**Background**

Small farms with a few cows or goats separate their own milk into cream and skim milk. Letting it stand takes a day and leaves much of the fat behind. We want an electric cream separator for a kitchen or dairy bench, used twice a day by one person who also washes it. It takes whole milk at 35 to 40 °C, poured in from a pail.

**Goals**

- Take at least 10 l of milk in one filling.
- Separate at least 60 l/h.
- Let the user set the ratio of cream to skim milk, at least from 1:8 to 1:5.
- Deliver cream and skim milk into separate vessels up to 170 mm tall, standing on the same bench, on whichever side suits the user.
- Let everything in the milk's normal path be taken off and apart for washing by hand in warm water, with no tool that isn't supplied.

**Constraints**

- Volume: 10,000 a year.
- Height at most 600 mm above the bench, so that a full pail can be lifted over it.
- Plan at most 450 x 450 mm in use.
- Mass at most 5 kg, empty.
- Supply: a household socket, 230 V, 50 Hz, for a Europlug (CEE 7/16).
- Milk and rinsing water will be spilt over the machine. A spill must not bring mains voltage within the user's reach. EN 60335-1 applies.
- Materials that touch milk must meet the EU rules for food contact.
- The bench is wooden. The machine may be fixed to it with 4 mm wood screws.

Processes and suppliers are open.

The designer's answer:

**What 60 l/h asks of a drum**

At 60 l/h a 10 l pail takes ten minutes. I aim at 80 l/h, or 22 ml/s, to have something in hand. Pails get overfilled, so I size the bowl for about 12 l, a load I round up to 125 N.

The small fat globules, about 2 µm across, decide the drum. At 10,000 rpm and a radius of 30 mm the acceleration is 33,000 m/s². With a density difference of 120 kg/m³ and a viscosity of 1 mPa s, such a globule drifts inward at about 0.9 mm/s. A plain drum of my size has 18 mm between its inner and outer cones, which takes 20 s to cross. It holds some 0.15 l, so milk stays only 7 s. It fails.

A stack of conical discs shortens the path. With gaps of 0.4 mm and a slope of 50 degrees the radial path is 0.4 / sin 50 = 0.52 mm, or 0.6 s. Ten gaps hold about 25 ml outside the feed holes, which gives 1.1 s. So the drum gets ten discs, 84 across and 0.6 thick, in two dimple patterns that alternate so that they can't nest.

**One column, 532 mm high**

I stack everything on one axis: base, motor housing, drum well, two collecting rings, float chamber and bowl. The heights are 29 + 140 + 39 + 54 + 97.5 + 172.5 = 532 mm.

A bowl beside the drum would lower the rim. But at 300 across, its centre would lie about 215 from the drum's axis, far outside the feet. It would need its own stand, and a hose to wash. A motor beside the drum with a belt would also save height, but I don't need it, and it adds bearings.

The bowl is 365 across. At 240 across, even 10 l would stand 226 deep, and with 26 of freeboard the rim would reach 611.

**Keeping the flow steady**

Fed straight from the bowl, the drum would see a head of 229 mm when full and 80 mm near the end. The flow would change by a factor of 1.7, and the cream ratio with it. A float chamber holds the head over the feed tube's end near 52 mm. Through a 6 mm bore, with a coefficient of 0.75, that gives 77 l/h.

The tap is a tapered plug in a silicone seat in the bowl's floor. Its handle stands above the surface of 12 l, so the user's fingers stay dry. A quarter turn opens it.

**Holding 18 bar in the drum**

Milk enters through the hollow stem and rises through holes in the discs. Skim milk leaves over a weir at radius 13.5. Cream leaves higher up, through a hollow M5 x 0.5 screw whose inner end sets the ratio.

I check the drum at 10% over its top speed of 10,500 rpm. The pressure at the 50 mm wall is ½ x 1030 x 1210² x (0.050² - 0.0135²) = 17.5 bar. The cover is lifted with π/4 x 1030 x 1210² x (0.050² - 0.0135²)² = 6.4 kN. The stem's M18 x 1.5 thread, bored 13.5, has 62 mm² at its root, so it carries 103 MPa. Aluminium 6061-T6 yields at about 240. That doesn't yet show that the drum holds: the nut's preload, the thread's notch, fatigue from two runs a day and the stress in the spinning cover must be worked out before release, then proved in an overspeed test.

Steel would be stronger, but holder and cover together have about 250 cm³ of metal. At 5.2 g/cm³ more, steel adds 1.3 kg and breaks the 5 kg limit. The ring nut is stainless, with a left-hand thread, so starting tightens it. An O-ring, squeezed from 2.5 to 2.1, seals cover to holder.

The drum sits on a 7:24 cone of the motor shaft. That taper doesn't lock, so the drum lifts off by hand. A cross pin drives it. A locating pin lets the cover go on one way only, so that it keeps its place in the balance. The discs have 0.15 of play and fit at three angles; what that does to the balance after washing must be measured, and the play cut and the discs keyed to one angle if it's too much.

**Mains and milk**

A mains motor would put 230 V directly under the drum, with a metal shaft between them. I use a plug-in class II adapter instead, so nothing in the machine exceeds 24 V. The bought 24 V motor is rated 60 W. A board chops its supply, and one knob switches on and sets the speed. The board's circuit is still to be designed, with a current limit of about 2.5 A to protect the adapter. I estimate a run-up of 35 s, to be tested.

Milk spilt inside the machine lands in the well. Its shaft opening is a raised collar under a spinning deflector, and a drain 36 wide empties it at the back. The motor hangs on rubber bushes, which let the rotor find its own axis.

**Making 10,000 a year**

- Housing, well (both PC-ABS V0) and base (ABS V0) are injection moulded in walls of about 2.5. Float chamber, float, plug and deflector are moulded in PP, the knob in ABS. They need draft and cored bosses.
- The collectors and the separating disc are die cast in AlSi12, ordered with at most 0.1% copper. The commoner A380 holds 3 to 4%, too much for milk. The collectors' spouts are open on top, so the die can draw.
- Holder and cover are forged, heat treated and turned all over. Cut from bar, the holder would start at about 3 kg for a piece of about 0.5.
- The bowl is deep drawn from 1.2 mm aluminium, with an opening wall. The discs are pressed, then pierced.
- Ring nut and cream screw are turned from stainless bar. The wrench is stamped steel, zinc plated.
- Tap seat and rubber feet are compression moulded.

Motor, adapter, potentiometer, cable gland, O-rings, pins, bushes and screws are bought.

**Order of assembly**

Gland, lead, potentiometer and knob go into the housing first. The well, with its inserts, studs and O-ring, is screwed on from above. The motor, with its drive pin already pressed in, comes up from below onto the studs. The base, with feet and board, is wired beside the housing and then screwed on. The deflector snaps on over the pin. The drum is built on the bench and set on the shaft. Collectors, chamber, float, bowl and tap are laid on top.

**Check against the brief**

- 10 l filling: met, about 12 l under the tap's handle.
- 60 l/h: to be tested; worked out at 77. The fat left in the skim milk must be measured too.
- Ratio 1:8 to 1:5: to be tested. I expect 1:10 with the screw's end at radius 11.5 and 1:4 at 12.3, which is 1.6 turns.
- Vessels of 170 mm: met. The lower spout's tip is 192 above the bench, and both spouts swivel.
- Washing: met, with the one wrench supplied.
- Height 600: met, 532. Plan 450: met, 365.
- Mass 5 kg: met by estimate, 4.4 with the adapter. That leaves 0.6 for the hold-down and the board's components, which aren't in the model yet.
- Socket: met by the adapter. Spills: met, no mains in the machine. EN 60335-1: missed, as the pieces over the spinning drum lift off freely; the rest is to be tested.
- Food contact: to be tested. The three castings are in low-copper AlSi12; what they and the other materials give off to warm milk must be measured.
- 4 mm bench screws: met, three holes of 4.5.
- 10,000 a year: not shown. The processes are chosen for it, but the time to balance each drum must be worked out.

**Weak spots**

- With a full bowl the centre of mass is about 390 up and the tipping line 72 out, so the machine tips at about 10 degrees. It has to be screwed down.
- The upper pieces only rest in each other, for quick washing. About 5 N on the rim tips an empty bowl. This one can't stay: with the drum at 10,500 rpm underneath, bowl, chamber and collectors must be held down until it stands still, before any machine is sold. I still have to work out a latch that leaves both spouts free to swivel, and a release that waits for the drum to stop. The model doesn't have this hold-down yet.
- The nut's lip clears the feed tube by 2.0, but by only 1.0 with all three spigots at the end of their play. The drum's sway on its rubber bushes comes off that and is still to be worked out; if they can touch, the lip's bore or the bushes must change.
- I estimate 16 MPa in the base under a full bowl, against about 21 for a lasting load. The bowl empties within ten minutes, but this needs a test with the motor warm. If the base sags, its legs need ribs.
- Each drum has to be trimmed on a balancing machine.

design.py (build123d, millimetres) builds the pieces and their assembly, and ends with product, the parts list, where each made piece names the folder of its shop programs. Its other words: bodies: what moves as one, the first standing still; joins: how the copies of a body hold; joints: a tree, each at 0 in the pose drawn; after: joints that move first; holds_by: the pair that keeps a setting, or hand, or load; lifts_off: kept on by its weight, or free to be pulled out; loose: taken away before the rest moves; stops: copies that meet at the end of a range; cables: drawn only; order: each copy with the way it comes from, and how far; show: about six seconds of the product at work; comes_out: pulls right out; beside: lies by the product; carries: the load of its use; yearly: how many are made in a year; spec: the ratings, loads, sizes and flows of such a product; turn: leaves its place by turning. Part 1 of 2:

FILE: design.py
"""Tabletop electric cream separator: 80 l/h, 230 V, 60 W, 10,500 rpm."""
import math

from build123d import *


WALL, PLAY = 2.5, 0.3  # mouldings and castings; radial play of the nested spigots
SPIGOT_H, SPIGOT_T = 4, 1.8
UP = (Align.CENTER, Align.CENTER, Align.MIN)
DOWN = (Align.CENTER, Align.CENTER, Align.MAX)

# Base
BASE_Z, BASE_R, BASE_H, SKIRT_T = 29, 80.5, 10, 2.5
LEG_ANGLE, LEG_H, LEG_CORNER, LEG_TOP, LEG_END = 90, 26, 10, (92, 56), (98, 62)  # reach and width, at the top and at the end
LEG_ROOT, GUSSET_TOP, GUSSET_END = 60, 75, 86
FOOT_AT, FOOT_D, FOOT_H, FOOT_GRIP, POST_D, POST_H = 85.5, 14, 15, 0.35, 9, 22  # the sole under each leg is rubber
BENCH_HOLE = 4.5  # for the 4 mm screws that hold it to the bench in use
VENT_W, VENT_ARC, VENT_RINGS = 3, 160, ((24, 16, 9), (52, 26, 17))  # radius, length and count of the air slots, clear of the board
BASE_SCREW_AT, WELL_SCREW_AT, WELL_SCREW_ANGLE = 75.5, 53.5, 30
SCREW_D, SCREW_L, SCREW_HOLE, SCREW_PILOT, BOSS_D = 2.9, 13, 3.3, 2.3, 6.4  # thread-forming screws

# Housing and drum well
HOUSING_H, HOUSING_R, FLARE_FOOT, FLARE_HEAD, WAIST_R = 140, 80.5, (80, 21), (62.7, 78), 62
OPENING_R, REBATE_R, REBATE_H = 48.5, 50.2, 3  # an O-ring 96 x 2.5 in the rebate seals the well to the housing
KNOB_Z, BEZEL_R = 42, 20.5
PANEL_T, PANEL_HOLE = 3.5, 10.2
TICKS, TICK_AT, TICK_L = 7, 27, 7  # dial round the knob
GLAND_Z, GLAND_ANGLE, GLAND_D, GLAND_HOLE, GLAND_WALL = 12, 60, 12, 12.2, 3.5  # M12 x 1.5 cable gland
WELL_H, WELL_R, SEAM_H, SEAM_R = 39, 63, 3, 60.5
CHIMNEY_R, CHIMNEY_H, CHIMNEY_FOOT, SCREW_SEAT_Z = 12, 16, 10, 4.5
DRAIN_W, DRAIN_H, DRAIN_REACH, DRAIN_FALL, DRAIN_ANGLE = 36, 7, 88, 2, 120  # carries the whole feed off, 2 under the drum and clear of the housing
STUD_AT, STUD_ANGLE, STUD_BOSS_H, INSERT_D = 42, 90, 10, 5

# Collectors; the spout's stations run along its tangent and down from the rim
RING_H, RING_TAPER, SKIM_R, TROUGH_DEPTH = 27, 1.2, 63.5, 14.5
CONE_R, SKIM_LIP, CREAM_LIP = 48.5, (26, 52), (24, 37)  # centre hole's radius and the cone's slope
SPOUT_L, SPOUT_DROP, SPOUT_ROOT_W, SPOUT_TIP_W, SPOUT_BLEND, SPOUT_DRAFT, SPOUT_ROOT_ANGLE = 136, 43, 36, 25, 5, 2.5, 30
SPOUT_TOP = [(70, 0, 30), (133.5, -20.5, 12), (SPOUT_L, -SPOUT_DROP)]
SPOUT_BED = [(0, -TROUGH_DEPTH), (50, -TROUGH_DEPTH, 40), (131, -32, 6), (SPOUT_L - 3, -SPOUT_DROP)]
CREAM_TURN, SKIM_TURN = 7, 130

# Float chamber, float, milk bowl and tap
SKIRT_R, NECK_R, NECK_Z, NECK_TOP, FLANGE_R, FLANGE_Z, FLANGE_H = 65.5, 37.5, 39, 86, 86.5, 94, 14
THROAT_R, THROAT_Z, THROAT_ROUND = 35, 80, 4  # the neck rounds in to a throat under the dish
THROAT_T, THROAT_BEAD, CHAMBER_PLAY = 1.8, 0.9, 0.4  # inside, the throat is a bead that strips off the core
FEED_BORE, FEED_L, PAD_AT, PAD_H, GUIDE_RIBS, GUIDE_RIB_H = 6, 25, 8, 3, 6, 34
FEED_T, VENT_H = 1.05, 1
FLOAT_R, FLOAT_H, FLOAT_T, FLOAT_LIFT = 31.5, 12, 1.5, 12
BOWL_R, BOWL_H, BOWL_T, BOWL_HEEL, BOWL_STEP = 182.5, 172.5, 1.2, (164, 21), 12
SUMP_R, SUMP_EDGE, SUMP_H = 25, 68, 3  # the floor falls to the tap, so that the bowl runs dry
SEAT_R, SEAT_H, PORT_D, PORT_Z, OUTLET_D = 15, 18, 8, 7.5, 10
SEAT_HOLE, SEAT_CORNERS, SEAT_SQUEEZE = 27, (7, 13), 0.6  # a D, so that the seat fits one way and can't turn with the plug
RIM_NOTCH = 6  # over the seat's inlet: the tap is open when its handle points here
TAP_D, TAP_L, TAP_BORE, TAP_GRIP, TAP_H, HANDLE_L, HANDLE_H = 20, 30, 14.6, 0.1, 156, 64, 7  # the handle stands over 12 litres
TAP_STEM_W, TAP_STEM_T = 16, 4
TAP_TAPER = 1 / 10

# Drum; heights from its underside
DRUM_LIFT, DRUM_R, DRUM_H, SLOPE, APEX = 10, 54, 112, 50, 66
RIM_R, RIM_H, LAND_H, SKIRT_BORE, RECESS_R, RECESS_H = 56.5, 6, 15.5, 100, 42, 14
STACK_SQUEEZE = 0.5  # the nut springs the discs together by so much, then the cover seats on the holder's rim
SEAL_CORD, SEAL_Z, GROOVE_D, GROOVE_W = 2.5, 12, 95.8, 3.4  # O-ring 95 x 2.5
KEY_AT, KEY_L, KEY_TOP = 53.5, 12, 13  # a pin in the rim keys the cover one way to the holder
BALANCE_AT, BALANCE_D, BALANCE_DEPTH = 47, 7, 5  # offsets pin and lug; on the balancing machine its depth is trimmed for each drum
STEM_D, STEM_PITCH, STEM_THREAD, STEM_BORE, STEM_FLOOR = 18, 1.5, 18, 13.5, 39  # M18 x 1.5 left-hand, so that starting tightens the nut
SOCKET_D, SOCKET_TAPER, SOCKET_L, SOCKET_DRILL, SOCKET_DEPTH = 14, 7 / 24, 18, 8.5, 19  # the self-releasing 7:24 cone of the shaft end
PIN_D, PIN_L, PIN_HOLE, PIN_LIFT = 3, 18, 2.99, 3.8  # ISO 2338 m6 pins; the drive pin passes chimney and deflector
SLOTS, SLOT_W, SLOT_L, SLOT_H, RAMP_W = 3, 3.2, 22, 6.5, 9.5  # their ramps meet, and lead the drive pin in from any angle
GUIDE_FLAT, GUIDE_CORNER, GUIDE_PLAY, NOTCH_AT, NOTCH_D = 9.5, 7, 0.15, 10, 6
DISCS, DISC_R, DISC_HUB, DISC_T, DISC_GAP = 10, 42, 16, 0.6, 0.4
RISER_AT, RISER_D, SCALLOP_D, FEED_D, FEED_SLANT = 22, 5, 16, 4, 10
DIMPLE_AT, DIMPLE_R, DIMPLE_TURN = (23, 36), 7, 30
TOP_DISC_R, TOP_DISC_T, RIB_R, RIB_H, TOP_NECK_R, GATE_FLAT = 46, 2, 21, 1.5, 12.3, 45.5
LUG_W, LUG_R, LUG_ROOT, LUG_PLAY, LUG_STOCK, LUG_RUN_OUT, LUG_LEAD = 10, 18, 10.8, 0.04, 0.4, 3, 2
CHANNEL_W, CHANNEL_R = 5.6, 12.8  # cream climbs in this channel to its screw
COVER_T, COVER_NECK_D, SHOULDER_D, SHOULDER_Z, RELIEF_R, RELIEF_Z = 3, 42, 46, 82, 20, 73
WEIR_D, DAM_D, DAM_Z = 27, 25, 79  # skim stands 0.5 deep on the weir, and can't climb the dam
SKIM_Z, SKIM_D, WEEP_Z, WEEP_D, CREAM_Z, WINDOW_D = 76, 4, 78.5, 5, 91, 6
CREAM_D, CREAM_PITCH, CREAM_L, CREAM_KEY, CREAM_CHAMFER = 5, 0.5, 5.5, 2.1, 0.3  # M5 x 0.5, sunk in the lug at every setting
CREAM_AT = 11.9  # radius of the screw's inner end: 11.5 gives cream to skim as 1:10, and 12.3 as 1:4
NUT_H, NUT_GRIP, NUT_FLANGE, NUT_CAP_D, NUT_LIP, NUT_LIP_D = 19, 15, 6, 24, 1, 12.5  # the lip keeps the whirling feed in the stem
WRENCH_AT, WRENCH_D = 16.5, 4

# Wrench: two pegs for the ring nut, and a square tip for the cream screw
WRENCH_L, WRENCH_W, WRENCH_T, TIP_L, THROAT, WRENCH_PLACE = 140, 18, 2, 9, 16, (-25, 270, 0)
PRONG_W, PRONG_H, PRONG_BEND, PEG_W, PEG_L = 15, 9, 3, 3.2, 5

# Motor and speed control
MOTOR_R, MOTOR_L, SHAFT_D, EAR_T, EAR_W, EAR_HOLE = 33, 82, 20, 3, 14, 9
BUSH_D, BUSH_H, BUSH_SQUEEZE, SLEEVE_D, WASHER_T = 12, 12, 0.5, 6, 1  # each lock nut seats on a sleeve, which sets its bush's height
DEFLECTOR_R, DEFLECTOR_H, BEAD, BEAD_H = 18, 9, 0.35, 1.2  # its bead snaps into a groove of the shaft, and its skirt overlaps the chimney
POT_R, POT_L, POT_BUSH, POT_SHAFT, POT_TEETH = 12, 20, 10, 6, 18  # M10 x 0.75 bush, 6 mm split shaft with 18 teeth
POT_PEG_AT, POT_PEG_HOLE = 10, 3  # its peg keeps it from turning
POT_LUGS, POT_LUG_L = [(-5, -14, -4), (0, -14, -4), (5, -14, -4), (-5, 5, -POT_L), (5, 5, -POT_L)], 5  # track, then switch
BOARD_W, BOARD_H, BOARD_T, BOARD_Y, BOARD_POST_H = 96, 52, 1.6, -31, 8
BOARD_SCREWS, BOARD_SCREW_L, BOARD_HOLE = (86, 42), 9.5, 3.2
WIRE_HOLES = [(19.4, -23), (23.4, -23), (27.4, -23), (-42, -3), (-42, -10)]  # for the leads of the potentiometer's lugs
TERMINAL_X, TERMINAL_Y, TERMINAL_PITCH = 28, 20, 7.5  # supply on the left, motor on the right
MOTOR_TABS = [(16, 20), (24, 12)]
ADAPTER_SIZE, ADAPTER_AT = (52, 94, 35), (32, 290, 0)  # with the pins of a Europlug, CEE 7/16: 4 across and 19 apart
KNOB_R, KNOB_SKIRT_R, KNOB_H, KNOB_LIFT, KNOB_SWING = 14.5, 18, 17, 1, 270
KNOB_SEAT, FLUTES = 6, 12

# Levels and places that follow from the sizes
TAN, COS, SIN = (f(math.radians(SLOPE)) for f in (math.tan, math.cos, math.sin))
DISC_PITCH = (DISC_T + DISC_GAP) / COS
STACK_H = DISCS * DISC_PITCH
COVER_LIFT = STACK_H + (TOP_DISC_T + RIB_H) / COS
HUB_Z = APEX - DISC_HUB * TAN
NUT_Z, NUT_THREAD = DRUM_H - NUT_GRIP, NUT_H - NUT_LIP - STEM_PITCH
TOP_DISC_Z, LUG_FOOT = NUT_Z - 0.5, RELIEF_Z - 0.5
SKIRT_Z, NOTCH_TOP = RIM_H + STACK_SQUEEZE, KEY_TOP + STACK_SQUEEZE + 0.5
LAND_R = SKIRT_BORE / 2 - 0.05
SCALLOP_Z = APEX - (RISER_AT + 4.5) * TAN
CREAM_R = SKIM_R + RING_TAPER
WELL_Z = BASE_Z + HOUSING_H
DRUM_Z = WELL_Z + DRUM_LIFT
SKIM_TOP = WELL_Z + WELL_H + RING_H
CREAM_TOP = SKIM_TOP + RING_H
BOWL_Z = CREAM_TOP + FLANGE_Z + WALL + VENT_H
TAP_Z = BOWL_Z - SUMP_H
FLOAT_Z = CREAM_TOP + NECK_Z + PAD_H + FLOAT_H
PLUG_END = SEAT_H - TAP_L
SEAT_FLOOR, SEAT_OUTLET = PLUG_END - 2, FLOAT_Z + FLOAT_H + FLOAT_LIFT - TAP_Z
BUSH_Z = WELL_Z - STUD_BOSS_H - WASHER_T - BUSH_H
MOTOR_Z = BUSH_Z + (BUSH_H - EAR_T) / 2
HUB_FACE = DRUM_Z + RECESS_H
PIN_Z, DEFLECTOR_Z = HUB_FACE + PIN_LIFT, HUB_FACE - 3
LEAN = math.atan2(FLARE_FOOT[0] - FLARE_HEAD[0], FLARE_HEAD[1] - FLARE_FOOT[1])
PANEL = Plane((0, (KNOB_Z - FLARE_FOOT[1]) * math.tan(LEAN) - FLARE_FOOT[0], KNOB_Z), (1, 0, 0), (0, -math.cos(LEAN), math.sin(LEAN))).offset(0.3)
INLET = Plane(Rot(0, 0, GLAND_ANGLE + 90) * Pos(0, 0.15 - HOUSING_R, GLAND_Z) * Rot(89, 0, 0))  # leans by its draft
SEAT_INLET, PLUG_PORT = Plane((0, -5, PORT_Z), z_dir=(0, -1, 0)), Plane((5, 0, PORT_Z), z_dir=(1, 0, 0))
SPOUT_SIDE = Plane((0, 0, 0), (-1, 0, 0), (0, 1, 0))
FEED_AT = Vector(RISER_AT - 3, 0, SCALLOP_Z + 4.5)
FEED_WAY = Vector(-1, 0, math.tan(math.radians(FEED_SLANT))).normalized()

HOUSING_LINE = [(HOUSING_R, 0), (*FLARE_FOOT, 12), (*FLARE_HEAD, 130), (WAIST_R, HOUSING_H, 1), (OPENING_R, HOUSING_H)]
BOWL_FOOT_R = FLANGE_R - WALL - 0.8
BOWL_LINE = [(0, -SUMP_H), (SUMP_R, -SUMP_H, 8), (SUMP_EDGE, 0, 8), (BOWL_FOOT_R - 0.3, 0, 5), (BOWL_FOOT_R + 0.3, BOWL_STEP, 4), (*BOWL_HEEL, 22), (BOWL_R, BOWL_H)]
FLOAT_LINE = [(FLOAT_R, 0), (FLOAT_R - 0.2, 5, 3), (14, FLOAT_H, 20), (0, FLOAT_H)]
NUT_LINE = [(COVER_NECK_D / 2, NUT_FLANGE - 0.5), (COVER_NECK_D / 2 - 0.5, NUT_FLANGE), (NUT_CAP_D / 2, NUT_FLANGE, 1), (NUT_CAP_D / 2, NUT_H - 1), (NUT_CAP_D / 2 - 1, NUT_H)]
DISC_LINE = [(0, HUB_Z), (DISC_HUB, HUB_Z, 2), (DISC_R, APEX - DISC_R * TAN)]
PRONG_IN = NUT_CAP_D / 2 + 1
PRONG_OUT = PRONG_IN + PRONG_W
WRENCH_EDGE = [(-WRENCH_L, WRENCH_T / 2, 0.5), (TIP_L - WRENCH_L, WRENCH_T / 2, 2), (TIP_L + 14 - WRENCH_L, WRENCH_W / 2, 10), (-THROAT - 30, WRENCH_W / 2, 10), (-THROAT - 6, PRONG_OUT, 10)]


def outline(*points, plane=Plane.XZ):
    """A sketch through corners (u, v), or (u, v, fillet radius)."""
    with BuildSketch(plane) as sketch:
        Polygon(*[p[:2] for p in points], align=None)
        for u, v, radius in (p for p in points if len(p) == 3):
            fillet(sketch.vertices().sort_by_distance((u, v, 0))[0], radius)
    return sketch.sketch


def parallel(line, t):
    """The line moved t to its left, with concentric fillets and square ends."""
    ways = [(Vector(b[:2]) - Vector(a[:2])).normalized() for a, b in zip(line, line[1:])]
    normals = [Vector(-w.Y, w.X) for w in ways]
    first, last = (Vector(1 / n.X, 0) if abs(n.X) > abs(n.Y) else Vector(0, 1 / n.Y) for n in (normals[0], normals[-1]))
    steps = [first, *((a + b) / (1 + a.dot(b)) for a, b in zip(normals, normals[1:])), last]
    turns = [0, *(math.copysign(t, a.cross(b).Z * t) for a, b in zip(ways, ways[1:])), 0]
    return [(p[0] + t * s.X, p[1] + t * s.Y, *(max(r - k, 0.5) for r in p[2:])) for p, s, k in zip(line, steps, turns)]


def wall(line, t):
    """The section of a wall that lies left of the line."""
    return outline(*line, *parallel(line, t)[::-1])


def on_cone(r, lift=0):
    """The point at radius r of the drum's cone, lifted along the axis."""
    return r, APEX + lift - r * TAN


def cone_plane(r):
    return Plane((r, 0, on_cone(r)[1]), z_dir=(SIN, 0, COS))


COVER_INSIDE = [(SKIRT_BORE / 2 + 0.6, SKIRT_Z), (SKIRT_BORE / 2, SKIRT_Z + 1.3), (*on_cone(SKIRT_BORE / 2, COVER_LIFT), 5), on_cone(RELIEF_R, COVER_LIFT),
                (RELIEF_R, RELIEF_Z, 1), (WEIR_D / 2, RELIEF_Z), (WEIR_D / 2, DAM_Z), (DAM_D / 2, DAM_Z + 1.5), (DAM_D / 2, NUT_Z)]
COVER_OUTSIDE = [(DRUM_R, SKIRT_Z), (*on_cone(DRUM_R, COVER_LIFT + COVER_T / COS), 8), (*on_cone(SHOULDER_D / 2, COVER_LIFT + COVER_T / COS), 3),
                 (SHOULDER_D / 2, SHOULDER_Z), (COVER_NECK_D / 2, SHOULDER_Z + 2), (COVER_NECK_D / 2, NUT_Z)]


def three(radius, angle=0):
    return PolarLocations(radius, 3, angle)


def mirrored(half):
    """The corners of an outline that is symmetric about its first axis."""
    return [*half, *((u, -v, *radius) for u, v, *radius in half[::-1])]


def guide_section(play=0):
    with BuildSketch() as sketch:
        RegularPolygon(GUIDE_FLAT + play, 3, major_radius=False, rotation=60)
        fillet(sketch.vertices(), GUIDE_CORNER + play)
    return sketch.sketch


def drilled(d, depth):
    """The section of a blind hole down from z = 0, with a 140 degree point."""
    return outline((0, 0), (d / 2, 0), (d / 2, -depth), (0, -depth - d / 2 * math.tan(math.radians(20))))


def leg_body(inset=0):
    """The outside of a leg, or with an inset the hollow in it."""
    with BuildPart() as leg:
        for (reach, width), z in ((LEG_TOP, 0), (LEG_END, -LEG_H)):
            with BuildSketch(Plane.XY.offset(z)):
                with Locations((reach - inset, 0)):
                    Rectangle(reach - LEG_ROOT, width - 2 * inset, align=(Align.MAX, Align.CENTER))
                fillet(vertices().group_by(Axis.X)[-1], LEG_CORNER - inset)
        loft()
        if inset:
            split(bisect_by=Plane.XY.offset(-WALL), keep=Keep.BOTTOM)
    return leg.part


def make_base():
    with BuildPart() as leg:
        add(leg_body())
        gusset = outline((0, -BASE_H), (GUSSET_TOP, -BASE_H), (GUSSET_END, -LEG_H), (0, -LEG_H))
        extrude(gusset, amount=LEG_END[1], both=True, mode=Mode.SUBTRACT)
        Cylinder(BASE_R - 1, LEG_H, align=DOWN, mode=Mode.SUBTRACT)
        add(leg_body(SKIRT_T), mode=Mode.SUBTRACT)
        with Locations((FOOT_AT - POST_D / 2, 0)):  # the skirt runs on through the leg, and this web ties it to the post
            Box(3, 4, BASE_H - 1, align=DOWN)
    with BuildPart() as post:
        revolve(outline((BENCH_HOLE / 2, -1), (POST_D / 2, -1), (POST_D / 2 - 0.25, -POST_H), (BENCH_HOLE / 2, -POST_H)))
    with BuildPart() as base:
        inside = BASE_R - SKIRT_T
        revolve(outline((0, 0), (BASE_R - 0.2, 0), (BASE_R, -BASE_H), (inside + 0.2, -BASE_H), (inside, -WALL, 0.5), (0, -WALL)))
        with three(0, LEG_ANGLE):
            add(leg.part)
        with three(FOOT_AT, LEG_ANGLE):
            add(post.part)
            Cone(BENCH_HOLE / 2 + 0.3, BENCH_HOLE / 2, POST_H, align=DOWN, mode=Mode.SUBTRACT)
        with Locations((0, 0, -WALL)), three(BASE_SCREW_AT, LEG_ANGLE):  # room for the screws' heads
            Cone(BOSS_D / 2 + 0.2, BOSS_D / 2, BASE_H, align=DOWN, mode=Mode.SUBTRACT)
        with BuildSketch():  # a low rim centres the housing
            Circle(HOUSING_R - WALL - 0.9)
            Circle(HOUSING_R - WALL - 2.4, mode=Mode.SUBTRACT)
            with three(BASE_SCREW_AT, LEG_ANGLE):
                Circle(BOSS_D, mode=Mode.SUBTRACT)
            with PolarLocations(HOUSING_R, 1, GLAND_ANGLE):
                Circle(18, mode=Mode.SUBTRACT)
        extrude(amount=2)
        with BuildSketch():
            for radius, length, count in VENT_RINGS:
                with PolarLocations(radius, count, LEG_ANGLE - VENT_ARC / 2, VENT_ARC, endpoint=True):
                    SlotOverall(length, VENT_W)
            with three(BASE_SCREW_AT, LEG_ANGLE):
                Circle(SCREW_HOLE / 2)
        extrude(amount=-WALL, mode=Mode.SUBTRACT)
        with Locations((0, BOARD_Y, BOARD_POST_H)), GridLocations(*BOARD_SCREWS, 2, 2):  # posts of the speed board
            Cone(BOSS_D / 2, BOSS_D / 2 - 0.15, BOARD_POST_H, align=DOWN)
            Cone(SCREW_PILOT / 2 - 0.1, SCREW_PILOT / 2, BOARD_POST_H + 0.6, align=DOWN, mode=Mode.SUBTRACT)
    return base.part


def make_foot():
    """A sole under the whole end of a leg, with a socket for its post and a peg in each of its corners."""
    sole, seat, (reach, width) = BASE_Z - LEG_H, BASE_Z - POST_H, LEG_END
    with BuildPart() as foot:
        with BuildSketch():
            with Locations((reach - FOOT_AT - 0.3, 0)):
                Rectangle(reach - FOOT_AT - 0.3 + FOOT_D / 2, width - 0.6, align=(Align.MAX, Align.CENTER))
            fillet(vertices(), LEG_CORNER - 0.5)
        extrude(amount=sole)
        Cone(FOOT_D / 2 - 0.1, FOOT_D / 2 - 0.5, FOOT_H, align=UP)
        with Locations((reach - FOOT_AT - LEG_CORNER, 0, sole)), GridLocations(0, width - 2 * LEG_CORNER, 1, 2):
            Cone(LEG_CORNER - SKIRT_T - 0.5, LEG_CORNER - SKIRT_T - 1.5, 2, align=UP)
        with Locations((0, 0, seat)):
            Cylinder(POST_D / 2 - 0.25 - FOOT_GRIP, FOOT_H, align=UP, mode=Mode.SUBTRACT)
        Hole(BENCH_HOLE / 2 + 0.3)
    return foot.part


def housing_body(inset=0):
    """All that lies inside the housing's outer face, or inside a face inset from it."""
    line = parallel(HOUSING_LINE, inset)
    with BuildPart() as body:
        revolve(outline((0, 0), *line, (0, line[-1][1])))
    return body.part

def housing_moulding():
    with BuildPart() as inside:
        with three(BASE_SCREW_AT, LEG_ANGLE):
            Cone(BOSS_D / 2, BOSS_D / 2 + 0.4, 40, align=UP)
        with Locations((0, 0, HOUSING_H - 1)), three(WELL_SCREW_AT, WELL_SCREW_ANGLE):
            Cone(BOSS_D / 2, BOSS_D / 2 + 0.2, SCREW_L, align=DOWN)
        with Locations(PANEL.offset(-PANEL_T)):  # seat of the potentiometer
            Cone(12, 18, 1.7, align=UP)
        with Locations(INLET.offset(-GLAND_WALL)):  # seat of the gland's nut
            Box(30, 2 * GLAND_Z + 10, WALL, align=UP)
        add(housing_body(1), mode=Mode.INTERSECT)
    with BuildPart() as outside:
        with Locations(PANEL.offset(-6)):  # ring round the knob, and the seat of its nut
            Cone(BEZEL_R + 2.5, BEZEL_R, 7, align=UP)
            Cone(BEZEL_R - 4, BEZEL_R - 1.5, 7, align=UP, mode=Mode.SUBTRACT)
            Cone(14, 12, 6, align=UP)
        with Locations(INLET), Locations((0, -GLAND_Z / 2)):  # seat of the gland
            Box(18, GLAND_Z + 18, WALL, align=DOWN)
        split(bisect_by=Plane.XY)
        add(housing_body(1), mode=Mode.SUBTRACT)
    with BuildPart() as ticks:
        with BuildSketch(PANEL):
            with PolarLocations(TICK_AT, TICKS, 90 - KNOB_SWING / 2, KNOB_SWING, endpoint=True):
                Rectangle(TICK_L, 1.2)
        extrude(amount=12, dir=(0, 1, 0))
        add(housing_body(0.4), mode=Mode.SUBTRACT)
    with BuildPart() as housing:
        revolve(wall(HOUSING_LINE, WALL))
        add([inside.part, outside.part])
        top, ledge = HOUSING_H, HOUSING_H - REBATE_H
        revolve(outline((OPENING_R, top - 1), (REBATE_R + 1.9, top - 1), (REBATE_R + 1.8, ledge - 2), (OPENING_R, ledge - 2)))
        revolve(outline((0, top), (REBATE_R + 0.3, top), (REBATE_R, top - 0.5), (REBATE_R, ledge), (0, ledge)), mode=Mode.SUBTRACT)
        add(ticks.part, mode=Mode.SUBTRACT)
        with three(BASE_SCREW_AT, LEG_ANGLE):
            Cone(SCREW_PILOT / 2, SCREW_PILOT / 2 - 0.2, 24, align=UP, mode=Mode.SUBTRACT)
        with Locations((0, 0, HOUSING_H)), three(WELL_SCREW_AT, WELL_SCREW_ANGLE):
            Cone(SCREW_PILOT / 2 - 0.1, SCREW_PILOT / 2, SCREW_L - 1, align=DOWN, mode=Mode.SUBTRACT)
    return housing.part


def make_housing():
    with BuildPart() as housing:
        add(housing_moulding())
        with Locations(PANEL):
            Cylinder(PANEL_HOLE / 2, 10, mode=Mode.SUBTRACT)
            with Locations((POT_PEG_AT, 0)):
                Cylinder(POT_PEG_HOLE / 2, 10, mode=Mode.SUBTRACT)
        with Locations(INLET):
            Cylinder(GLAND_HOLE / 2, 10, mode=Mode.SUBTRACT)
    return housing.part


def drain(grow=0):
    """The drain's channel along +x, or grown by a wall the outside of its spout."""
    start, end = SEAM_R - 9, DRAIN_REACH + (0 if grow else WELL_R)
    with BuildPart() as body:
        for x, z in ((start, WALL), (end, WALL - (end - start) * math.tan(math.radians(DRAIN_FALL)))):
            spread = (x - start) * 0.02  # draft along the slide
            with BuildSketch(Plane.YZ.offset(x)):
                half = DRAIN_W / 2 + spread + grow
                add(outline((-half, z - grow, 1 + grow), (half, z - grow, 1 + grow), (half + 0.2, WALL + DRAIN_H + spread, 1), (-half - 0.2, WALL + DRAIN_H + spread, 1), plane=Plane.XY))
        loft()
    return body.part


def over_spout():
    """The room over the drain spout's side walls, which slope down to its tip."""
    with BuildPart() as room:
        tip = DRAIN_REACH + WELL_R
        extrude(outline((0, WALL + DRAIN_H + 5), (tip, -6), (tip, WELL_H), (0, WELL_H)), amount=DRAIN_W, both=True)
    return room.part


def make_drum_well():
    neck_r, spigot_r = CHIMNEY_R + 2, OPENING_R - PLAY
    foot_r = neck_r + CHIMNEY_FOOT - WALL
    with BuildPart() as spout:
        add(drain(2))
        add(over_spout(), mode=Mode.SUBTRACT)
        Cylinder(SEAM_R - 0.2, WELL_H, mode=Mode.SUBTRACT)
    with BuildPart() as well:
        revolve(outline((WELL_R, WELL_H), (WELL_R - WALL, WELL_H, 0.5), (WELL_R - WALL - 0.4, 6, 2), (SEAM_R - 3, WALL, 2), (foot_r, WALL, 3), (neck_r, CHIMNEY_FOOT, 1), (neck_r - 0.2, CHIMNEY_H),
                        (CHIMNEY_R, CHIMNEY_H), (CHIMNEY_R + 0.15, CHIMNEY_FOOT - 1.5, 3), (foot_r - 1, 0, 5), (spigot_r - SPIGOT_T, 0), (spigot_r - SPIGOT_T + 0.1, -REBATE_H - 2),
                        (spigot_r - 0.4, -REBATE_H - 2), (spigot_r, -REBATE_H), (spigot_r, 0), (SEAM_R, 0), (SEAM_R + 0.1, SEAM_H), (WELL_R - 0.4, SEAM_H, 1)))
        with three(STUD_AT, STUD_ANGLE - DRAIN_ANGLE):
            Cone(INSERT_D, INSERT_D + 0.2, STUD_BOSS_H, align=DOWN)
            Cylinder(INSERT_D / 2, STUD_BOSS_H, align=DOWN, mode=Mode.SUBTRACT)
        with three(WELL_SCREW_AT, WELL_SCREW_ANGLE - DRAIN_ANGLE):  # seats of the sealing washers, above the drain's sill
            Cone(4, 3.6, SCREW_SEAT_Z, align=UP)
            Cone(SCREW_HOLE / 2 - 0.05, SCREW_HOLE / 2 + 0.05, SCREW_SEAT_Z, align=UP, mode=Mode.SUBTRACT)
        add(spout.part)
        add(drain(), mode=Mode.SUBTRACT)
    return well.part


def spout_body(r, side, inset, corner):
    """The spout of a ring of radius r, or its channel: the side view within the drafted plan."""
    with BuildPart() as body:
        extrude(outline(*side, plane=SPOUT_SIDE), amount=-80)
        near, end = inset - r, -SPOUT_L - 10
        plan = outline((5, near), (5, SPOUT_ROOT_W - r - inset), (end, SPOUT_TIP_W - r - inset), (end, near), plane=Plane.XY)
        extrude(plan, amount=-SPOUT_DROP - 1, taper=SPOUT_DRAFT, mode=Mode.INTERSECT)
        bed = [f for f in body.faces() if f.normal_at().Z < -0.1 and f.center().Z > 1 - SPOUT_DROP]
        fillet([e for f in bed for e in f.edges() if abs((e % 0.5).Y) < 0.5], corner)
    return body.part


def spout_channel(r):
    with BuildPart() as channel:
        add(spout_body(r, [(0, 0), (SPOUT_L + 5, 0), (SPOUT_L + 5, -SPOUT_DROP), *SPOUT_BED[::-1]], WALL + 0.2, 1))
        Cylinder(CONE_R + 5, 2 * RING_H, mode=Mode.SUBTRACT)
    return channel.part


def lip_level(lip):
    return (CONE_R - lip[0]) * math.tan(math.radians(lip[1])) - TROUGH_DEPTH - WALL


def collector(r0, seat_r, lip):
    """A ring trough of radius r0 at its foot that nests in seat_r, with its spout; z = 0 is the rim."""
    r1, spigot_r, (hole_r, slope), lip_z = r0 + RING_TAPER, seat_r - PLAY, lip, lip_level(lip)
    rise, upright = math.tan(math.radians(slope)), WALL / math.cos(math.radians(slope))
    under, foot = -TROUGH_DEPTH - WALL, -RING_H - SPIGOT_H
    with BuildPart() as spout:
        add(spout_body(r1 + 0.1, [(0, 0), *SPOUT_TOP, *parallel(SPOUT_BED, -WALL)[::-1]], 0, 3))
        Cylinder(r0 - 1, 2 * RING_H, mode=Mode.SUBTRACT)
    with BuildPart() as ring:
        revolve(outline((r1, 0), (r0, -RING_H), (spigot_r, -RING_H, 0.5), (spigot_r - 0.2, foot), (spigot_r - SPIGOT_T, foot), (spigot_r - SPIGOT_T - 0.7, under, 1.5),
                        (CONE_R, under, 4), (hole_r, lip_z), (hole_r + 0.15, lip_z + 2), (hole_r + (upright - 2) / rise, lip_z + 2),
                        (CONE_R + (upright - WALL) / rise, -TROUGH_DEPTH, 2), (r1 - WALL - 0.8, -TROUGH_DEPTH, 1), (r1 - WALL, 0, 0.5)))
        add(spout.part)
        root = Vector(-r1, 0, -5).rotate(Axis.Z, SPOUT_ROOT_ANGLE)  # where the spout's inner wall meets the ring
        fillet(ring.edges().sort_by_distance(root)[0], SPOUT_BLEND)
        add(spout_channel(r1), mode=Mode.SUBTRACT)
    return ring.part


def make_skim_collector():
    return collector(SKIM_R, WELL_R - WALL, SKIM_LIP)


def make_cream_collector():
    return collector(CREAM_R, CREAM_R - WALL, CREAM_LIP)


def make_float_chamber():
    spigot_r, floor = CREAM_R + RING_TAPER - WALL - CHAMBER_PLAY, NECK_Z - 2
    mouth_r = THROAT_R - THROAT_T
    bore_r = mouth_r + THROAT_BEAD - 0.4
    outside = [(SKIRT_R - 0.1, 2), (NECK_R, NECK_Z + 1, 3), (NECK_R + 0.3, THROAT_Z - 1.5, THROAT_ROUND), (THROAT_R, THROAT_Z + 0.5, 1), (THROAT_R, NECK_TOP, 2),
               (60, FLANGE_Z - 1, 10), (FLANGE_R - 0.2, FLANGE_Z + 0.2, 5), (FLANGE_R, FLANGE_Z + FLANGE_H)]
    cup = [(FLANGE_R - WALL, FLANGE_Z + FLANGE_H), (FLANGE_R - WALL - 0.2, FLANGE_Z + WALL, 2.5), (61, FLANGE_Z + WALL, 8), (mouth_r + 0.1, NECK_TOP + 2, 4),
           (mouth_r, THROAT_Z, 3), (mouth_r + THROAT_BEAD, THROAT_Z - 3, 3), (bore_r, NECK_Z, 1.5)]
    with BuildPart() as chamber:
        revolve(outline(*outside, *cup, (FEED_BORE / 2 + 0.22, NECK_Z), (FEED_BORE / 2, NECK_Z - FEED_L),
                        (FEED_BORE / 2 + FEED_T, NECK_Z - FEED_L), (FEED_BORE / 2 + FEED_T + 0.21, floor, 1), (NECK_R - 1.3, floor, 1.5), (spigot_r - SPIGOT_T, 2), (spigot_r - SPIGOT_T + 0.1, -SPIGOT_H),
                        (spigot_r - 0.2, -SPIGOT_H), (spigot_r, 0), (SKIRT_R, 0)))
        with Locations((0, 0, NECK_Z - 1)):  # the float rests on three pads, between six guide ribs
            with three(PAD_AT):
                Cone(1.5, 1.2, PAD_H + 1, align=UP)
            with PolarLocations(bore_r + 0.1, GUIDE_RIBS):
                Cone(1.5, 1.15, GUIDE_RIB_H, align=UP)
        with Locations((0, 0, FLANGE_Z + WALL)), PolarLocations(BOWL_FOOT_R - 8, GUIDE_RIBS):  # the bowl stands on six pads, and air passes between them
            Cone(2.5, 2, VENT_H, align=UP)
    return chamber.part


def make_float_top():
    with BuildPart() as shell:
        revolve(wall(FLOAT_LINE, FLOAT_T))
    return shell.part


def make_float_bottom():
    r = FLOAT_R - FLOAT_T
    with BuildPart() as shell:
        revolve(wall(FLOAT_LINE, FLOAT_T))
        revolve(outline((r + 0.5, 0), (r, 0), (r - 0.08, -2), (r - 1, -2), (r - 1.15, 4.8), (r + 0.5, 3)))  # tongue of the weld
    return shell.part


def seat_corners(squeeze=0):
    half, (flat, back) = SEAT_HOLE / 2 + squeeze, (radius + squeeze for radius in SEAT_CORNERS)
    return [(-half, -half, flat), (half, -half, flat), (half, half, back), (-half, half, back)]


def make_milk_bowl():
    with BuildPart() as bowl:
        revolve(wall(BOWL_LINE, BOWL_T))
        extrude(outline(*seat_corners(), plane=Plane.XY), amount=-SUMP_H, mode=Mode.SUBTRACT)
        with Locations(Plane.XZ), Locations((0, BOWL_H, BOWL_R)):
            Cylinder(RIM_NOTCH / 2, 10, mode=Mode.SUBTRACT)
    return bowl.part


def tap_radius(z):
    return TAP_D / 2 - (SEAT_H - z) * TAP_TAPER / 2


def make_tap_seat():
    groove = BOWL_T - 0.3
    with BuildPart() as seat:
        revolve(outline((TAP_D / 2, SEAT_H), (SEAT_R - 1, SEAT_H, 1.5), (SEAT_R, 3.5), (SEAT_R + 7, 2.5), (SEAT_R + 7, groove), (SEAT_HOLE / 2, groove),
                        (SEAT_HOLE / 2, 0), (SEAT_R + 2, 0), (SEAT_R + 2, -1), (SEAT_R - 2, -6), (SEAT_R - 4, SEAT_OUTLET, 2), (OUTLET_D / 2, SEAT_OUTLET),
                        (OUTLET_D / 2, SEAT_FLOOR), (tap_radius(SEAT_FLOOR), SEAT_FLOOR)))
        with BuildSketch():
            add(outline(*seat_corners(SEAT_SQUEEZE), plane=Plane.XY))
            Circle(TAP_D / 2, mode=Mode.SUBTRACT)
        extrude(amount=groove)
        with Locations(SEAT_INLET):
            Cylinder(PORT_D / 2, TAP_D, align=UP, mode=Mode.SUBTRACT)
    return seat.part


def make_tap_plug():
    end, top, arm = PLUG_END, SEAT_H + 2, HANDLE_L / 2
    with BuildPart() as plug:
        revolve(outline((tap_radius(end) + TAP_GRIP, end), (tap_radius(top) + TAP_GRIP, top, 1), (0, top + 1), (0, top - 1.5), (TAP_BORE / 2 - 0.3, top - 2, 1), (TAP_BORE / 2, end)))
        neck, w, t = TAP_H - HANDLE_H, TAP_STEM_W / 2, TAP_STEM_T / 2
        handle = outline((-w, top), (w, top), (w, neck, 4), (arm - 9, neck, 4), (arm, neck + HANDLE_H / 2, 1.5), (arm - 9, TAP_H, 4),
                         (-arm, TAP_H, 3), (-arm, neck, 3), (-w, neck, 4))
        extrude(handle, amount=t, both=True, taper=3)
        extrude(outline((-t, top - 0.2), (t, top - 0.2), (t, TAP_H - 3), (-t, TAP_H - 3)), amount=w, both=True, taper=1.5)
        with Locations(PLUG_PORT):
            Cylinder(PORT_D / 2, TAP_D, align=UP, mode=Mode.SUBTRACT)
    return plug.part


def make_disc_holder():
    groove = SEAL_Z - GROOVE_W / 2, SEAL_Z + GROOVE_W / 2
    with BuildPart() as slot:
        for width, depth, slope in ((SLOT_W, SLOT_H, 0), (RAMP_W, RAMP_W / 2 - 1, 45)):
            with BuildSketch():
                SlotCenterToCenter(SLOT_L - SLOT_W, width)
            extrude(amount=depth, taper=slope)
    with BuildPart() as holder:
        revolve(outline((0, RECESS_H), (RECESS_R - RECESS_H, RECESS_H), (RECESS_R, 0), (RIM_R - 0.5, 0), (RIM_R, 0.5), (RIM_R, RIM_H), (LAND_R, RIM_H),
                        (LAND_R, groove[0]), (GROOVE_D / 2, groove[0]), (GROOVE_D / 2, groove[1]), (LAND_R, groove[1]), (LAND_R, LAND_H - 0.7), (LAND_R - 0.7, LAND_H),
                        ((APEX - LAND_H) / TAN, LAND_H), (DISC_HUB, HUB_Z, 2), (STEM_D / 2, HUB_Z), (STEM_D / 2, DRUM_H - 1), (STEM_D / 2 - 1, DRUM_H), (0, DRUM_H)))
        with BuildSketch(Plane.XY.offset(HUB_Z)):
            add(guide_section())
        extrude(amount=STACK_H)
        revolve(drilled(STEM_BORE, DRUM_H - STEM_FLOOR).moved(Pos(0, 0, DRUM_H)), mode=Mode.SUBTRACT)
        revolve(drilled(SOCKET_DRILL, SOCKET_DEPTH).moved(Pos(0, 0, RECESS_H) * Rot(180, 0, 0)), mode=Mode.SUBTRACT)
        with Locations((0, 0, RECESS_H)):
            Cone(SOCKET_D / 2, (SOCKET_D - SOCKET_L * SOCKET_TAPER) / 2, SOCKET_L, align=UP, mode=Mode.SUBTRACT)
        with Locations((0, 0, RECESS_H)), PolarLocations(0, SLOTS, 0, 180):
            add(slot.part, mode=Mode.SUBTRACT)
        with Locations((KEY_AT, 0)):
            Hole(PIN_HOLE / 2)
        with Locations((BALANCE_AT, 0)):
            Cylinder(BALANCE_D / 2, BALANCE_DEPTH, align=UP, mode=Mode.SUBTRACT)
        with Locations((0, 0, SCALLOP_Z)), three(FEED_AT.X + SCALLOP_D / 2):  # under the discs' rising holes
            Cylinder(SCALLOP_D / 2, 10, align=UP, mode=Mode.SUBTRACT)
        with three(0), Locations(Plane(FEED_AT - FEED_WAY * 2, z_dir=FEED_WAY)):
            Cylinder(FEED_D / 2, FEED_AT.X - 1, align=UP, mode=Mode.SUBTRACT)
    return holder.part


def dimples(turn, lift):
    """The six domes that stand on a disc's underside, or lifted by its thickness on its top."""
    radius = DIMPLE_R + lift
    with BuildPart() as domes:
        for r, angle in zip(DIMPLE_AT, (turn, -turn)):
            with three(0, angle), Locations(cone_plane(r).offset(DISC_GAP - DIMPLE_R)):
                Sphere(radius, arc_size1=50, align=None)
    return domes.part


def disc_form(turn, lift, line=DISC_LINE):
    """All that lies under a disc's underside, or under its top."""
    line = parallel(line, lift)
    with BuildPart() as form:
        revolve(outline(*line, (0, line[-1][1])))
        add(dimples(turn, lift))
    return form.part


def disc(turn):
    with BuildPart() as cone:
        add(disc_form(turn, DISC_T))
        add(disc_form(turn, 0), mode=Mode.SUBTRACT)
        with BuildSketch():
            add(guide_section(GUIDE_PLAY))
            with three(NOTCH_AT):  # cream rises here
                Circle(NOTCH_D / 2)
        extrude(amount=APEX, mode=Mode.SUBTRACT)
        with three(0), Locations(cone_plane(RISER_AT)):  # milk rises here
            Cylinder(RISER_D / 2, 4, mode=Mode.SUBTRACT)
    return cone.part


def make_disc_a():
    return disc(DIMPLE_TURN)


def make_disc_b():
    return disc(-DIMPLE_TURN)

def separating_disc_casting():
    upper, rim_z = STACK_H + TOP_DISC_T / COS, on_cone(TOP_DISC_R - 1, STACK_H)[1]
    with BuildPart() as rib:
        revolve(outline(on_cone(RIB_R - 0.5, upper - 1), on_cone(RIB_R, COVER_LIFT), on_cone(TOP_DISC_R - 2, COVER_LIFT), on_cone(TOP_DISC_R - 1.5, upper - 1)), revolution_arc=5)
    with BuildPart() as lug:  # its chamfers lead the cover's keyway on
        lead_in, reach, half = LUG_LEAD + LUG_STOCK, LUG_R + LUG_STOCK, LUG_W / 2 + LUG_STOCK
        with BuildSketch(Plane.XY.offset(TOP_DISC_Z)):
            RectangleRounded(reach, 2 * half, 1, align=(Align.MIN, Align.CENTER))
        extrude(amount=on_cone(RELIEF_R, upper)[1] - TOP_DISC_Z, taper=-1)
        with BuildSketch(Plane.XY.offset(TOP_DISC_Z)):
            Rectangle(2 * (reach - lead_in), 2 * (half - lead_in))
        extrude(amount=-APEX, taper=-45, mode=Mode.INTERSECT)
    with BuildPart() as cone:
        revolve(outline((0, rim_z), (TOP_DISC_R, rim_z), on_cone(TOP_DISC_R - 0.15, upper), (*on_cone(TOP_NECK_R, upper), 2), (TOP_NECK_R - 0.5, TOP_DISC_Z), (0, TOP_DISC_Z)))
        split(bisect_by=Plane((GATE_FLAT, 0, rim_z), z_dir=(1, 0, 0.04)), keep=Keep.BOTTOM)  # the gate is trimmed at this flat
        with three(0, 57.5):  # skim milk passes between these ribs
            add(rib.part)
        add(lug.part)
        with BuildSketch(Plane.XY.offset(CREAM_Z + CREAM_D / 2 + 0.4)):
            RectangleRounded(CHANNEL_R, CHANNEL_W, 1, align=(Align.MIN, Align.CENTER))
        extrude(amount=APEX - DRUM_H, taper=-1.8, mode=Mode.SUBTRACT)
        revolve(outline((0, rim_z), (TOP_DISC_R - 1, rim_z), (*on_cone(STEM_D / 2 + 1.1, STACK_H), 4), (STEM_D / 2 + 0.2, TOP_DISC_Z), (0, TOP_DISC_Z)), mode=Mode.SUBTRACT)
    return cone.part


def make_separating_disc():
    with BuildPart() as cone:
        add(separating_disc_casting())
        with BuildSketch(Plane.YZ.offset(LUG_R)):  # the lug's face and flanks fit the cover's keyway closely
            with Locations((0, LUG_FOOT - LUG_RUN_OUT)):
                RectangleRounded(LUG_W + 4 * LUG_RUN_OUT, APEX, LUG_RUN_OUT, align=(Align.CENTER, Align.MIN))
        extrude(amount=2, mode=Mode.SUBTRACT)
        with BuildSketch(Plane.YZ.offset(LUG_ROOT)):
            with Locations((0, LUG_FOOT + APEX / 2)), GridLocations(LUG_W + 2 * LUG_RUN_OUT, 0, 2, 1):
                SlotCenterToCenter(APEX, 2 * LUG_RUN_OUT, 90)
        extrude(amount=LUG_R, mode=Mode.SUBTRACT)
        with Locations(Plane.YZ), Locations((0, CREAM_Z)):
            Cylinder(CREAM_D / 2, LUG_R, align=UP, mode=Mode.SUBTRACT)
    return cone.part


def make_cream_screw():
    with BuildPart() as screw:
        Cylinder(CREAM_D / 2, CREAM_L, align=UP)
        chamfer(screw.edges().filter_by(GeomType.CIRCLE), CREAM_CHAMFER)
        Box(CREAM_KEY, CREAM_KEY, CREAM_L, align=UP, mode=Mode.SUBTRACT)
    return screw.part


def make_drum_cover():
    with BuildPart() as cover:
        revolve(outline(*COVER_OUTSIDE, *COVER_INSIDE[::-1]))
        with Locations((0, 0, NUT_Z)):  # keyway for the separating disc's lug
            Box(LUG_R + LUG_PLAY, LUG_W + 2 * LUG_PLAY, NUT_Z - RELIEF_Z, align=(Align.MIN, Align.CENTER, Align.MAX), mode=Mode.SUBTRACT)
        with BuildSketch(Plane.XY.offset(NOTCH_TOP)):  # notch for the holder's pin, in line with the window
            with Locations((KEY_AT + SLOT_W / 2, 0)):
                SlotCenterToCenter(SLOT_W, SLOT_W)
        extrude(amount=SKIRT_Z - NOTCH_TOP, mode=Mode.SUBTRACT)
        with Locations(Plane.XZ), Locations((0, SKIM_Z)):
            Cylinder(SKIM_D / 2, SHOULDER_D + 2, mode=Mode.SUBTRACT)
        with Locations(Plane.YZ):
            with Locations((0, CREAM_Z)):
                Cylinder(WINDOW_D / 2, SHOULDER_D, align=UP, mode=Mode.SUBTRACT)
            with Locations((0, WEEP_Z)):  # skim that creeps along the lug leaves here, under the cream collector
                Cylinder(WEEP_D / 2, SHOULDER_D, align=UP, mode=Mode.SUBTRACT)
    return cover.part


def make_ring_nut():
    core, floor = (STEM_D - STEM_PITCH) / 2, NUT_H - NUT_LIP
    with BuildPart() as nut:
        revolve(outline((STEM_D / 2, 0), (COVER_NECK_D / 2 - 0.5, 0), (COVER_NECK_D / 2, 0.5), *NUT_LINE, (NUT_LIP_D / 2, NUT_H), (NUT_LIP_D / 2, floor),
                        (core, floor), (core, NUT_THREAD), (STEM_D / 2, NUT_THREAD)))
        with PolarLocations(WRENCH_AT, 2, 90):
            Hole(WRENCH_D / 2)
    return nut.part


def make_wrench():
    t = WRENCH_T
    with BuildPart() as wrench:
        extrude(wall([(-WRENCH_L, 0), (t / 2, 0, PRONG_BEND + t), (t / 2, PRONG_H + PEG_L)], t), amount=PRONG_OUT, both=True)
        plan = outline(*mirrored([*WRENCH_EDGE, (t, PRONG_OUT), (t, PRONG_IN), (-THROAT, PRONG_IN, 10)]), plane=Plane.XY)
        extrude(plan, amount=PRONG_H + PEG_L, both=True, mode=Mode.INTERSECT)
        with BuildSketch(Plane.YZ):  # shoulders beside the pegs
            with Locations((0, PRONG_H)), GridLocations(2 * WRENCH_AT, 0, 3, 1):
                RectangleRounded(2 * WRENCH_AT - PEG_W, 2 * PEG_L, 1, align=(Align.CENTER, Align.MIN))
        extrude(amount=t, both=True, mode=Mode.SUBTRACT)
    return wrench.part


def make_deflector():
    r, skirt = SHAFT_D / 2 - 0.04, DEFLECTOR_R - 1.8
    with BuildPart() as cap:
        revolve(outline((r, -BEAD_H), (SHAFT_D / 2 - BEAD, BEAD - BEAD_H), (SHAFT_D / 2 - BEAD, 0), (DEFLECTOR_R - 0.2, 0, 3), (DEFLECTOR_R, -DEFLECTOR_H),
                        (skirt, -DEFLECTOR_H), (skirt - 0.2, -2.9, 1), (r, -2.9)))
    return cap.part


def shaft_section(d):
    with BuildSketch() as sketch:
        Polygon(*[Vector(d / 2 - 0.3 * (i % 2), 0).rotate(Axis.Z, 180 * i / POT_TEETH) for i in range(2 * POT_TEETH)], align=None)
    return sketch.sketch


def make_knob():
    with BuildPart() as knob:
        revolve(wall([(KNOB_SKIRT_R, 0), (KNOB_SKIRT_R - 0.05, 2.5, 1), (KNOB_R, 4, 1), (KNOB_R - 1, KNOB_H, 2.5), (0, KNOB_H)], 2))
        with Locations((0, 0, KNOB_H - 1)):
            Cone(POT_SHAFT / 2 + 1.2, POT_SHAFT / 2 + 1.3, KNOB_SEAT + 1, align=DOWN)
        with BuildSketch(Plane.XY.offset(KNOB_H - 2)):
            add(shaft_section(POT_SHAFT - 0.1))
        extrude(amount=-KNOB_SEAT, taper=-0.55, mode=Mode.SUBTRACT)
        with Locations((0, 0, KNOB_H)):
            with PolarLocations(KNOB_R + 1.2, FLUTES, 180 / FLUTES):  # grip
                Cone(1.8, 2.7, KNOB_H - 5, align=DOWN, mode=Mode.SUBTRACT)
            with Locations((0, KNOB_R / 2)):  # pointer
                Box(1.2, 7, 0.5, align=DOWN, mode=Mode.SUBTRACT)
    return knob.part


def make_speed_board():
    with BuildPart() as board:
        with BuildSketch():
            Rectangle(BOARD_W, BOARD_H)
            with GridLocations(*BOARD_SCREWS, 2, 2):
                Circle(BOARD_HOLE / 2, mode=Mode.SUBTRACT)
        extrude(amount=BOARD_T)
    return board.part


# Bought parts: their outsides only
def make_potentiometer():
    with BuildPart() as pot:
        revolve(outline((0, -POT_L), (POT_R, -POT_L), (POT_R, -1.5), (7.5, -1.5), (7.5, 0), (POT_BUSH / 2, 0), (POT_BUSH / 2, 9), (POT_SHAFT / 2 + 0.03, 9), (POT_SHAFT / 2 + 0.03, -5), (0, -5)))
        with Locations((POT_PEG_AT, 0, -1.5)):
            Cylinder(POT_PEG_HOLE / 2 - 0.15, 4, align=UP)
        with Locations((0, -POT_R, -4)):
            Box(15, 7, 1.5)
        with Locations(*POT_LUGS):
            Box(2.5, 0.5, POT_LUG_L, align=DOWN)
    return pot.part


def make_pot_shaft():
    with BuildPart() as shaft:
        with Locations((0, 0, -5)):
            Cylinder(POT_SHAFT / 2, 14.5, align=UP)
        with BuildSketch():
            add(shaft_section(POT_SHAFT))
            Rectangle(POT_SHAFT, 1, mode=Mode.SUBTRACT)
        extrude(amount=PANEL_T + KNOB_LIFT + KNOB_H - 2)
    return shaft.part


def make_motor():
    bore = SHAFT_D / 2 + 0.03
    with BuildPart() as motor:
        revolve(outline((0, -MOTOR_L), (14, -MOTOR_L, 3), (14, 8 - MOTOR_L), (MOTOR_R, 8 - MOTOR_L, 3), (MOTOR_R, EAR_T), (28, 11, 3), (20, 11), (19, 17, 2), (bore, 17), (bore, 0), (0, 0)))
        with BuildSketch():
            with three(STUD_AT - 7, STUD_ANGLE):
                SlotCenterToCenter(14, EAR_W)
            with three(STUD_AT, STUD_ANGLE):
                Circle(EAR_HOLE / 2, mode=Mode.SUBTRACT)
        extrude(amount=EAR_T)
        with Locations((0, 0, 8 - MOTOR_L)):
            with Locations(*MOTOR_TABS):
                Box(4.8, 0.8, 8, align=DOWN)
    return motor.part


def make_motor_shaft():
    seat, taper_l = HUB_FACE - MOTOR_Z, SOCKET_L - 1
    with BuildPart() as shaft:
        revolve(outline((0, 0), (SHAFT_D / 2, 0), (SHAFT_D / 2, seat - 1.5, 0.8), (SOCKET_D / 2, seat - 1.5), (SOCKET_D / 2, seat),
                        ((SOCKET_D - taper_l * SOCKET_TAPER) / 2, seat + taper_l, 1), (0, seat + taper_l)))
        with Locations((0, 0, DEFLECTOR_Z - MOTOR_Z + 0.1)):
            add(make_ring(SHAFT_D - 2 * BEAD - 0.1, SHAFT_D + 1, BEAD_H + 0.2, DOWN), mode=Mode.SUBTRACT)
        with Locations(Plane.YZ), Locations((0, PIN_Z - MOTOR_Z)):
            Cylinder(PIN_HOLE / 2, PIN_L, mode=Mode.SUBTRACT)
    return shaft.part


def make_bush():
    low, high, bottom, top = (BUSH_H - EAR_T) / 2, (BUSH_H + EAR_T) / 2, -BUSH_SQUEEZE, BUSH_H + BUSH_SQUEEZE
    with BuildPart() as bush:
        revolve(outline((SLEEVE_D / 2, bottom), (EAR_HOLE / 2, bottom), (BUSH_D / 2, low - 1.5), (BUSH_D / 2, low),  # a tapered nose leads it through the motor's ear
                        (EAR_HOLE / 2, low), (EAR_HOLE / 2, high), (BUSH_D / 2, high), (BUSH_D / 2, top, 1), (SLEEVE_D / 2, top)))
    return bush.part


def make_ring(bore, outside, height, align=UP):
    with BuildPart() as ring:
        Cylinder(outside / 2, height, align=align)
        Hole(bore / 2)
    return ring.part


def make_nut(d, flats, height):
    with BuildPart() as nut:
        with BuildSketch():
            RegularPolygon(flats / 2, 6, major_radius=False)
            Circle(d / 2, mode=Mode.SUBTRACT)
        extrude(amount=height)
    return nut.part


def make_rod(d, length, align=UP):
    with BuildPart() as rod:
        Cylinder(d / 2, length, align=align)
    return rod.part


def make_screw(length=SCREW_L):
    r = SCREW_D / 2
    with BuildPart() as screw:
        revolve(outline((0, -length), (0.3, -length), (r, 2.3 - length), (r, 0), (2.8, 0), (2.8, 2.4, 1.2), (0, 2.4)))
    return screw.part


def make_o_ring(seat_d):
    with BuildPart() as ring:
        Torus((seat_d + SEAL_CORD) / 2, SEAL_CORD / 2)
    return ring.part


def make_gland():
    with BuildPart() as gland:
        revolve(outline((3.3, -8), (GLAND_D / 2, -8), (GLAND_D / 2, 5.5), (8.4, 5.5), (8.4, 17), (6, 22), (3.3, 22)))
        add(make_nut(GLAND_D - 1, 15, 3.5))
    return gland.part


def make_mains_adapter():
    width, length, height = ADAPTER_SIZE
    with BuildPart() as adapter:
        Box(width, length, height, align=UP)
        fillet(adapter.edges(), 4)
        with BuildSketch(Plane((0, length / 4, height))):
            SlotOverall(35, 13.7)
        extrude(amount=18)
        with Locations((0, length / 4, height + 18)), GridLocations(19, 0, 2, 1):
            Cylinder(2, 19, align=UP)
        with Locations(Plane.XZ.offset(length / 2)), Locations((0, height / 2)):  # bend relief of its lead
            Cone(6, 4.5, 15, align=UP)
    return adapter.part


def ring_of(radius, angle, z):
    return [Pos(0, 0, z) * place for place in three(radius, angle).locations]


panel, inlet, drum = Pos(0, 0, BASE_Z) * PANEL.location, Pos(0, 0, BASE_Z) * INLET.location, Pos(0, 0, DRUM_Z)
board_place, pot_place = Pos(0, BOARD_Y, BASE_Z + BOARD_POST_H), panel * Pos(0, 0, -PANEL_T)
knob_off = Rot(0, 0, KNOB_SWING / 2)

if __name__ == "__main__":
    foot, screw, bush, disc_a, disc_b = make_foot(), make_screw(), make_bush(), make_disc_a(), make_disc_b()
    insert, stud, washer, lock_nut = make_ring(4, INSERT_D, 8, DOWN), make_rod(4, 30, DOWN), make_ring(4.3, BUSH_D, WASHER_T), make_nut(4, 7, 5)
    sleeve, board_screw, sealing_washer, flip = make_ring(4.2, SLEEVE_D, BUSH_H), make_screw(BOARD_SCREW_L), make_ring(3.2, 7, 0.5), Rot(180, 0, 0)
    assembly = Compound(children=[
        Pos(0, 0, BASE_Z) * make_base(),  # Base-1
        *[place * foot for place in ring_of(FOOT_AT, LEG_ANGLE, 0)],  # Foot
        *[place * flip * screw for place in ring_of(BASE_SCREW_AT, LEG_ANGLE, BASE_Z - WALL)],  # Base screw
        Pos(0, 0, BASE_Z) * make_housing(),  # Housing-1
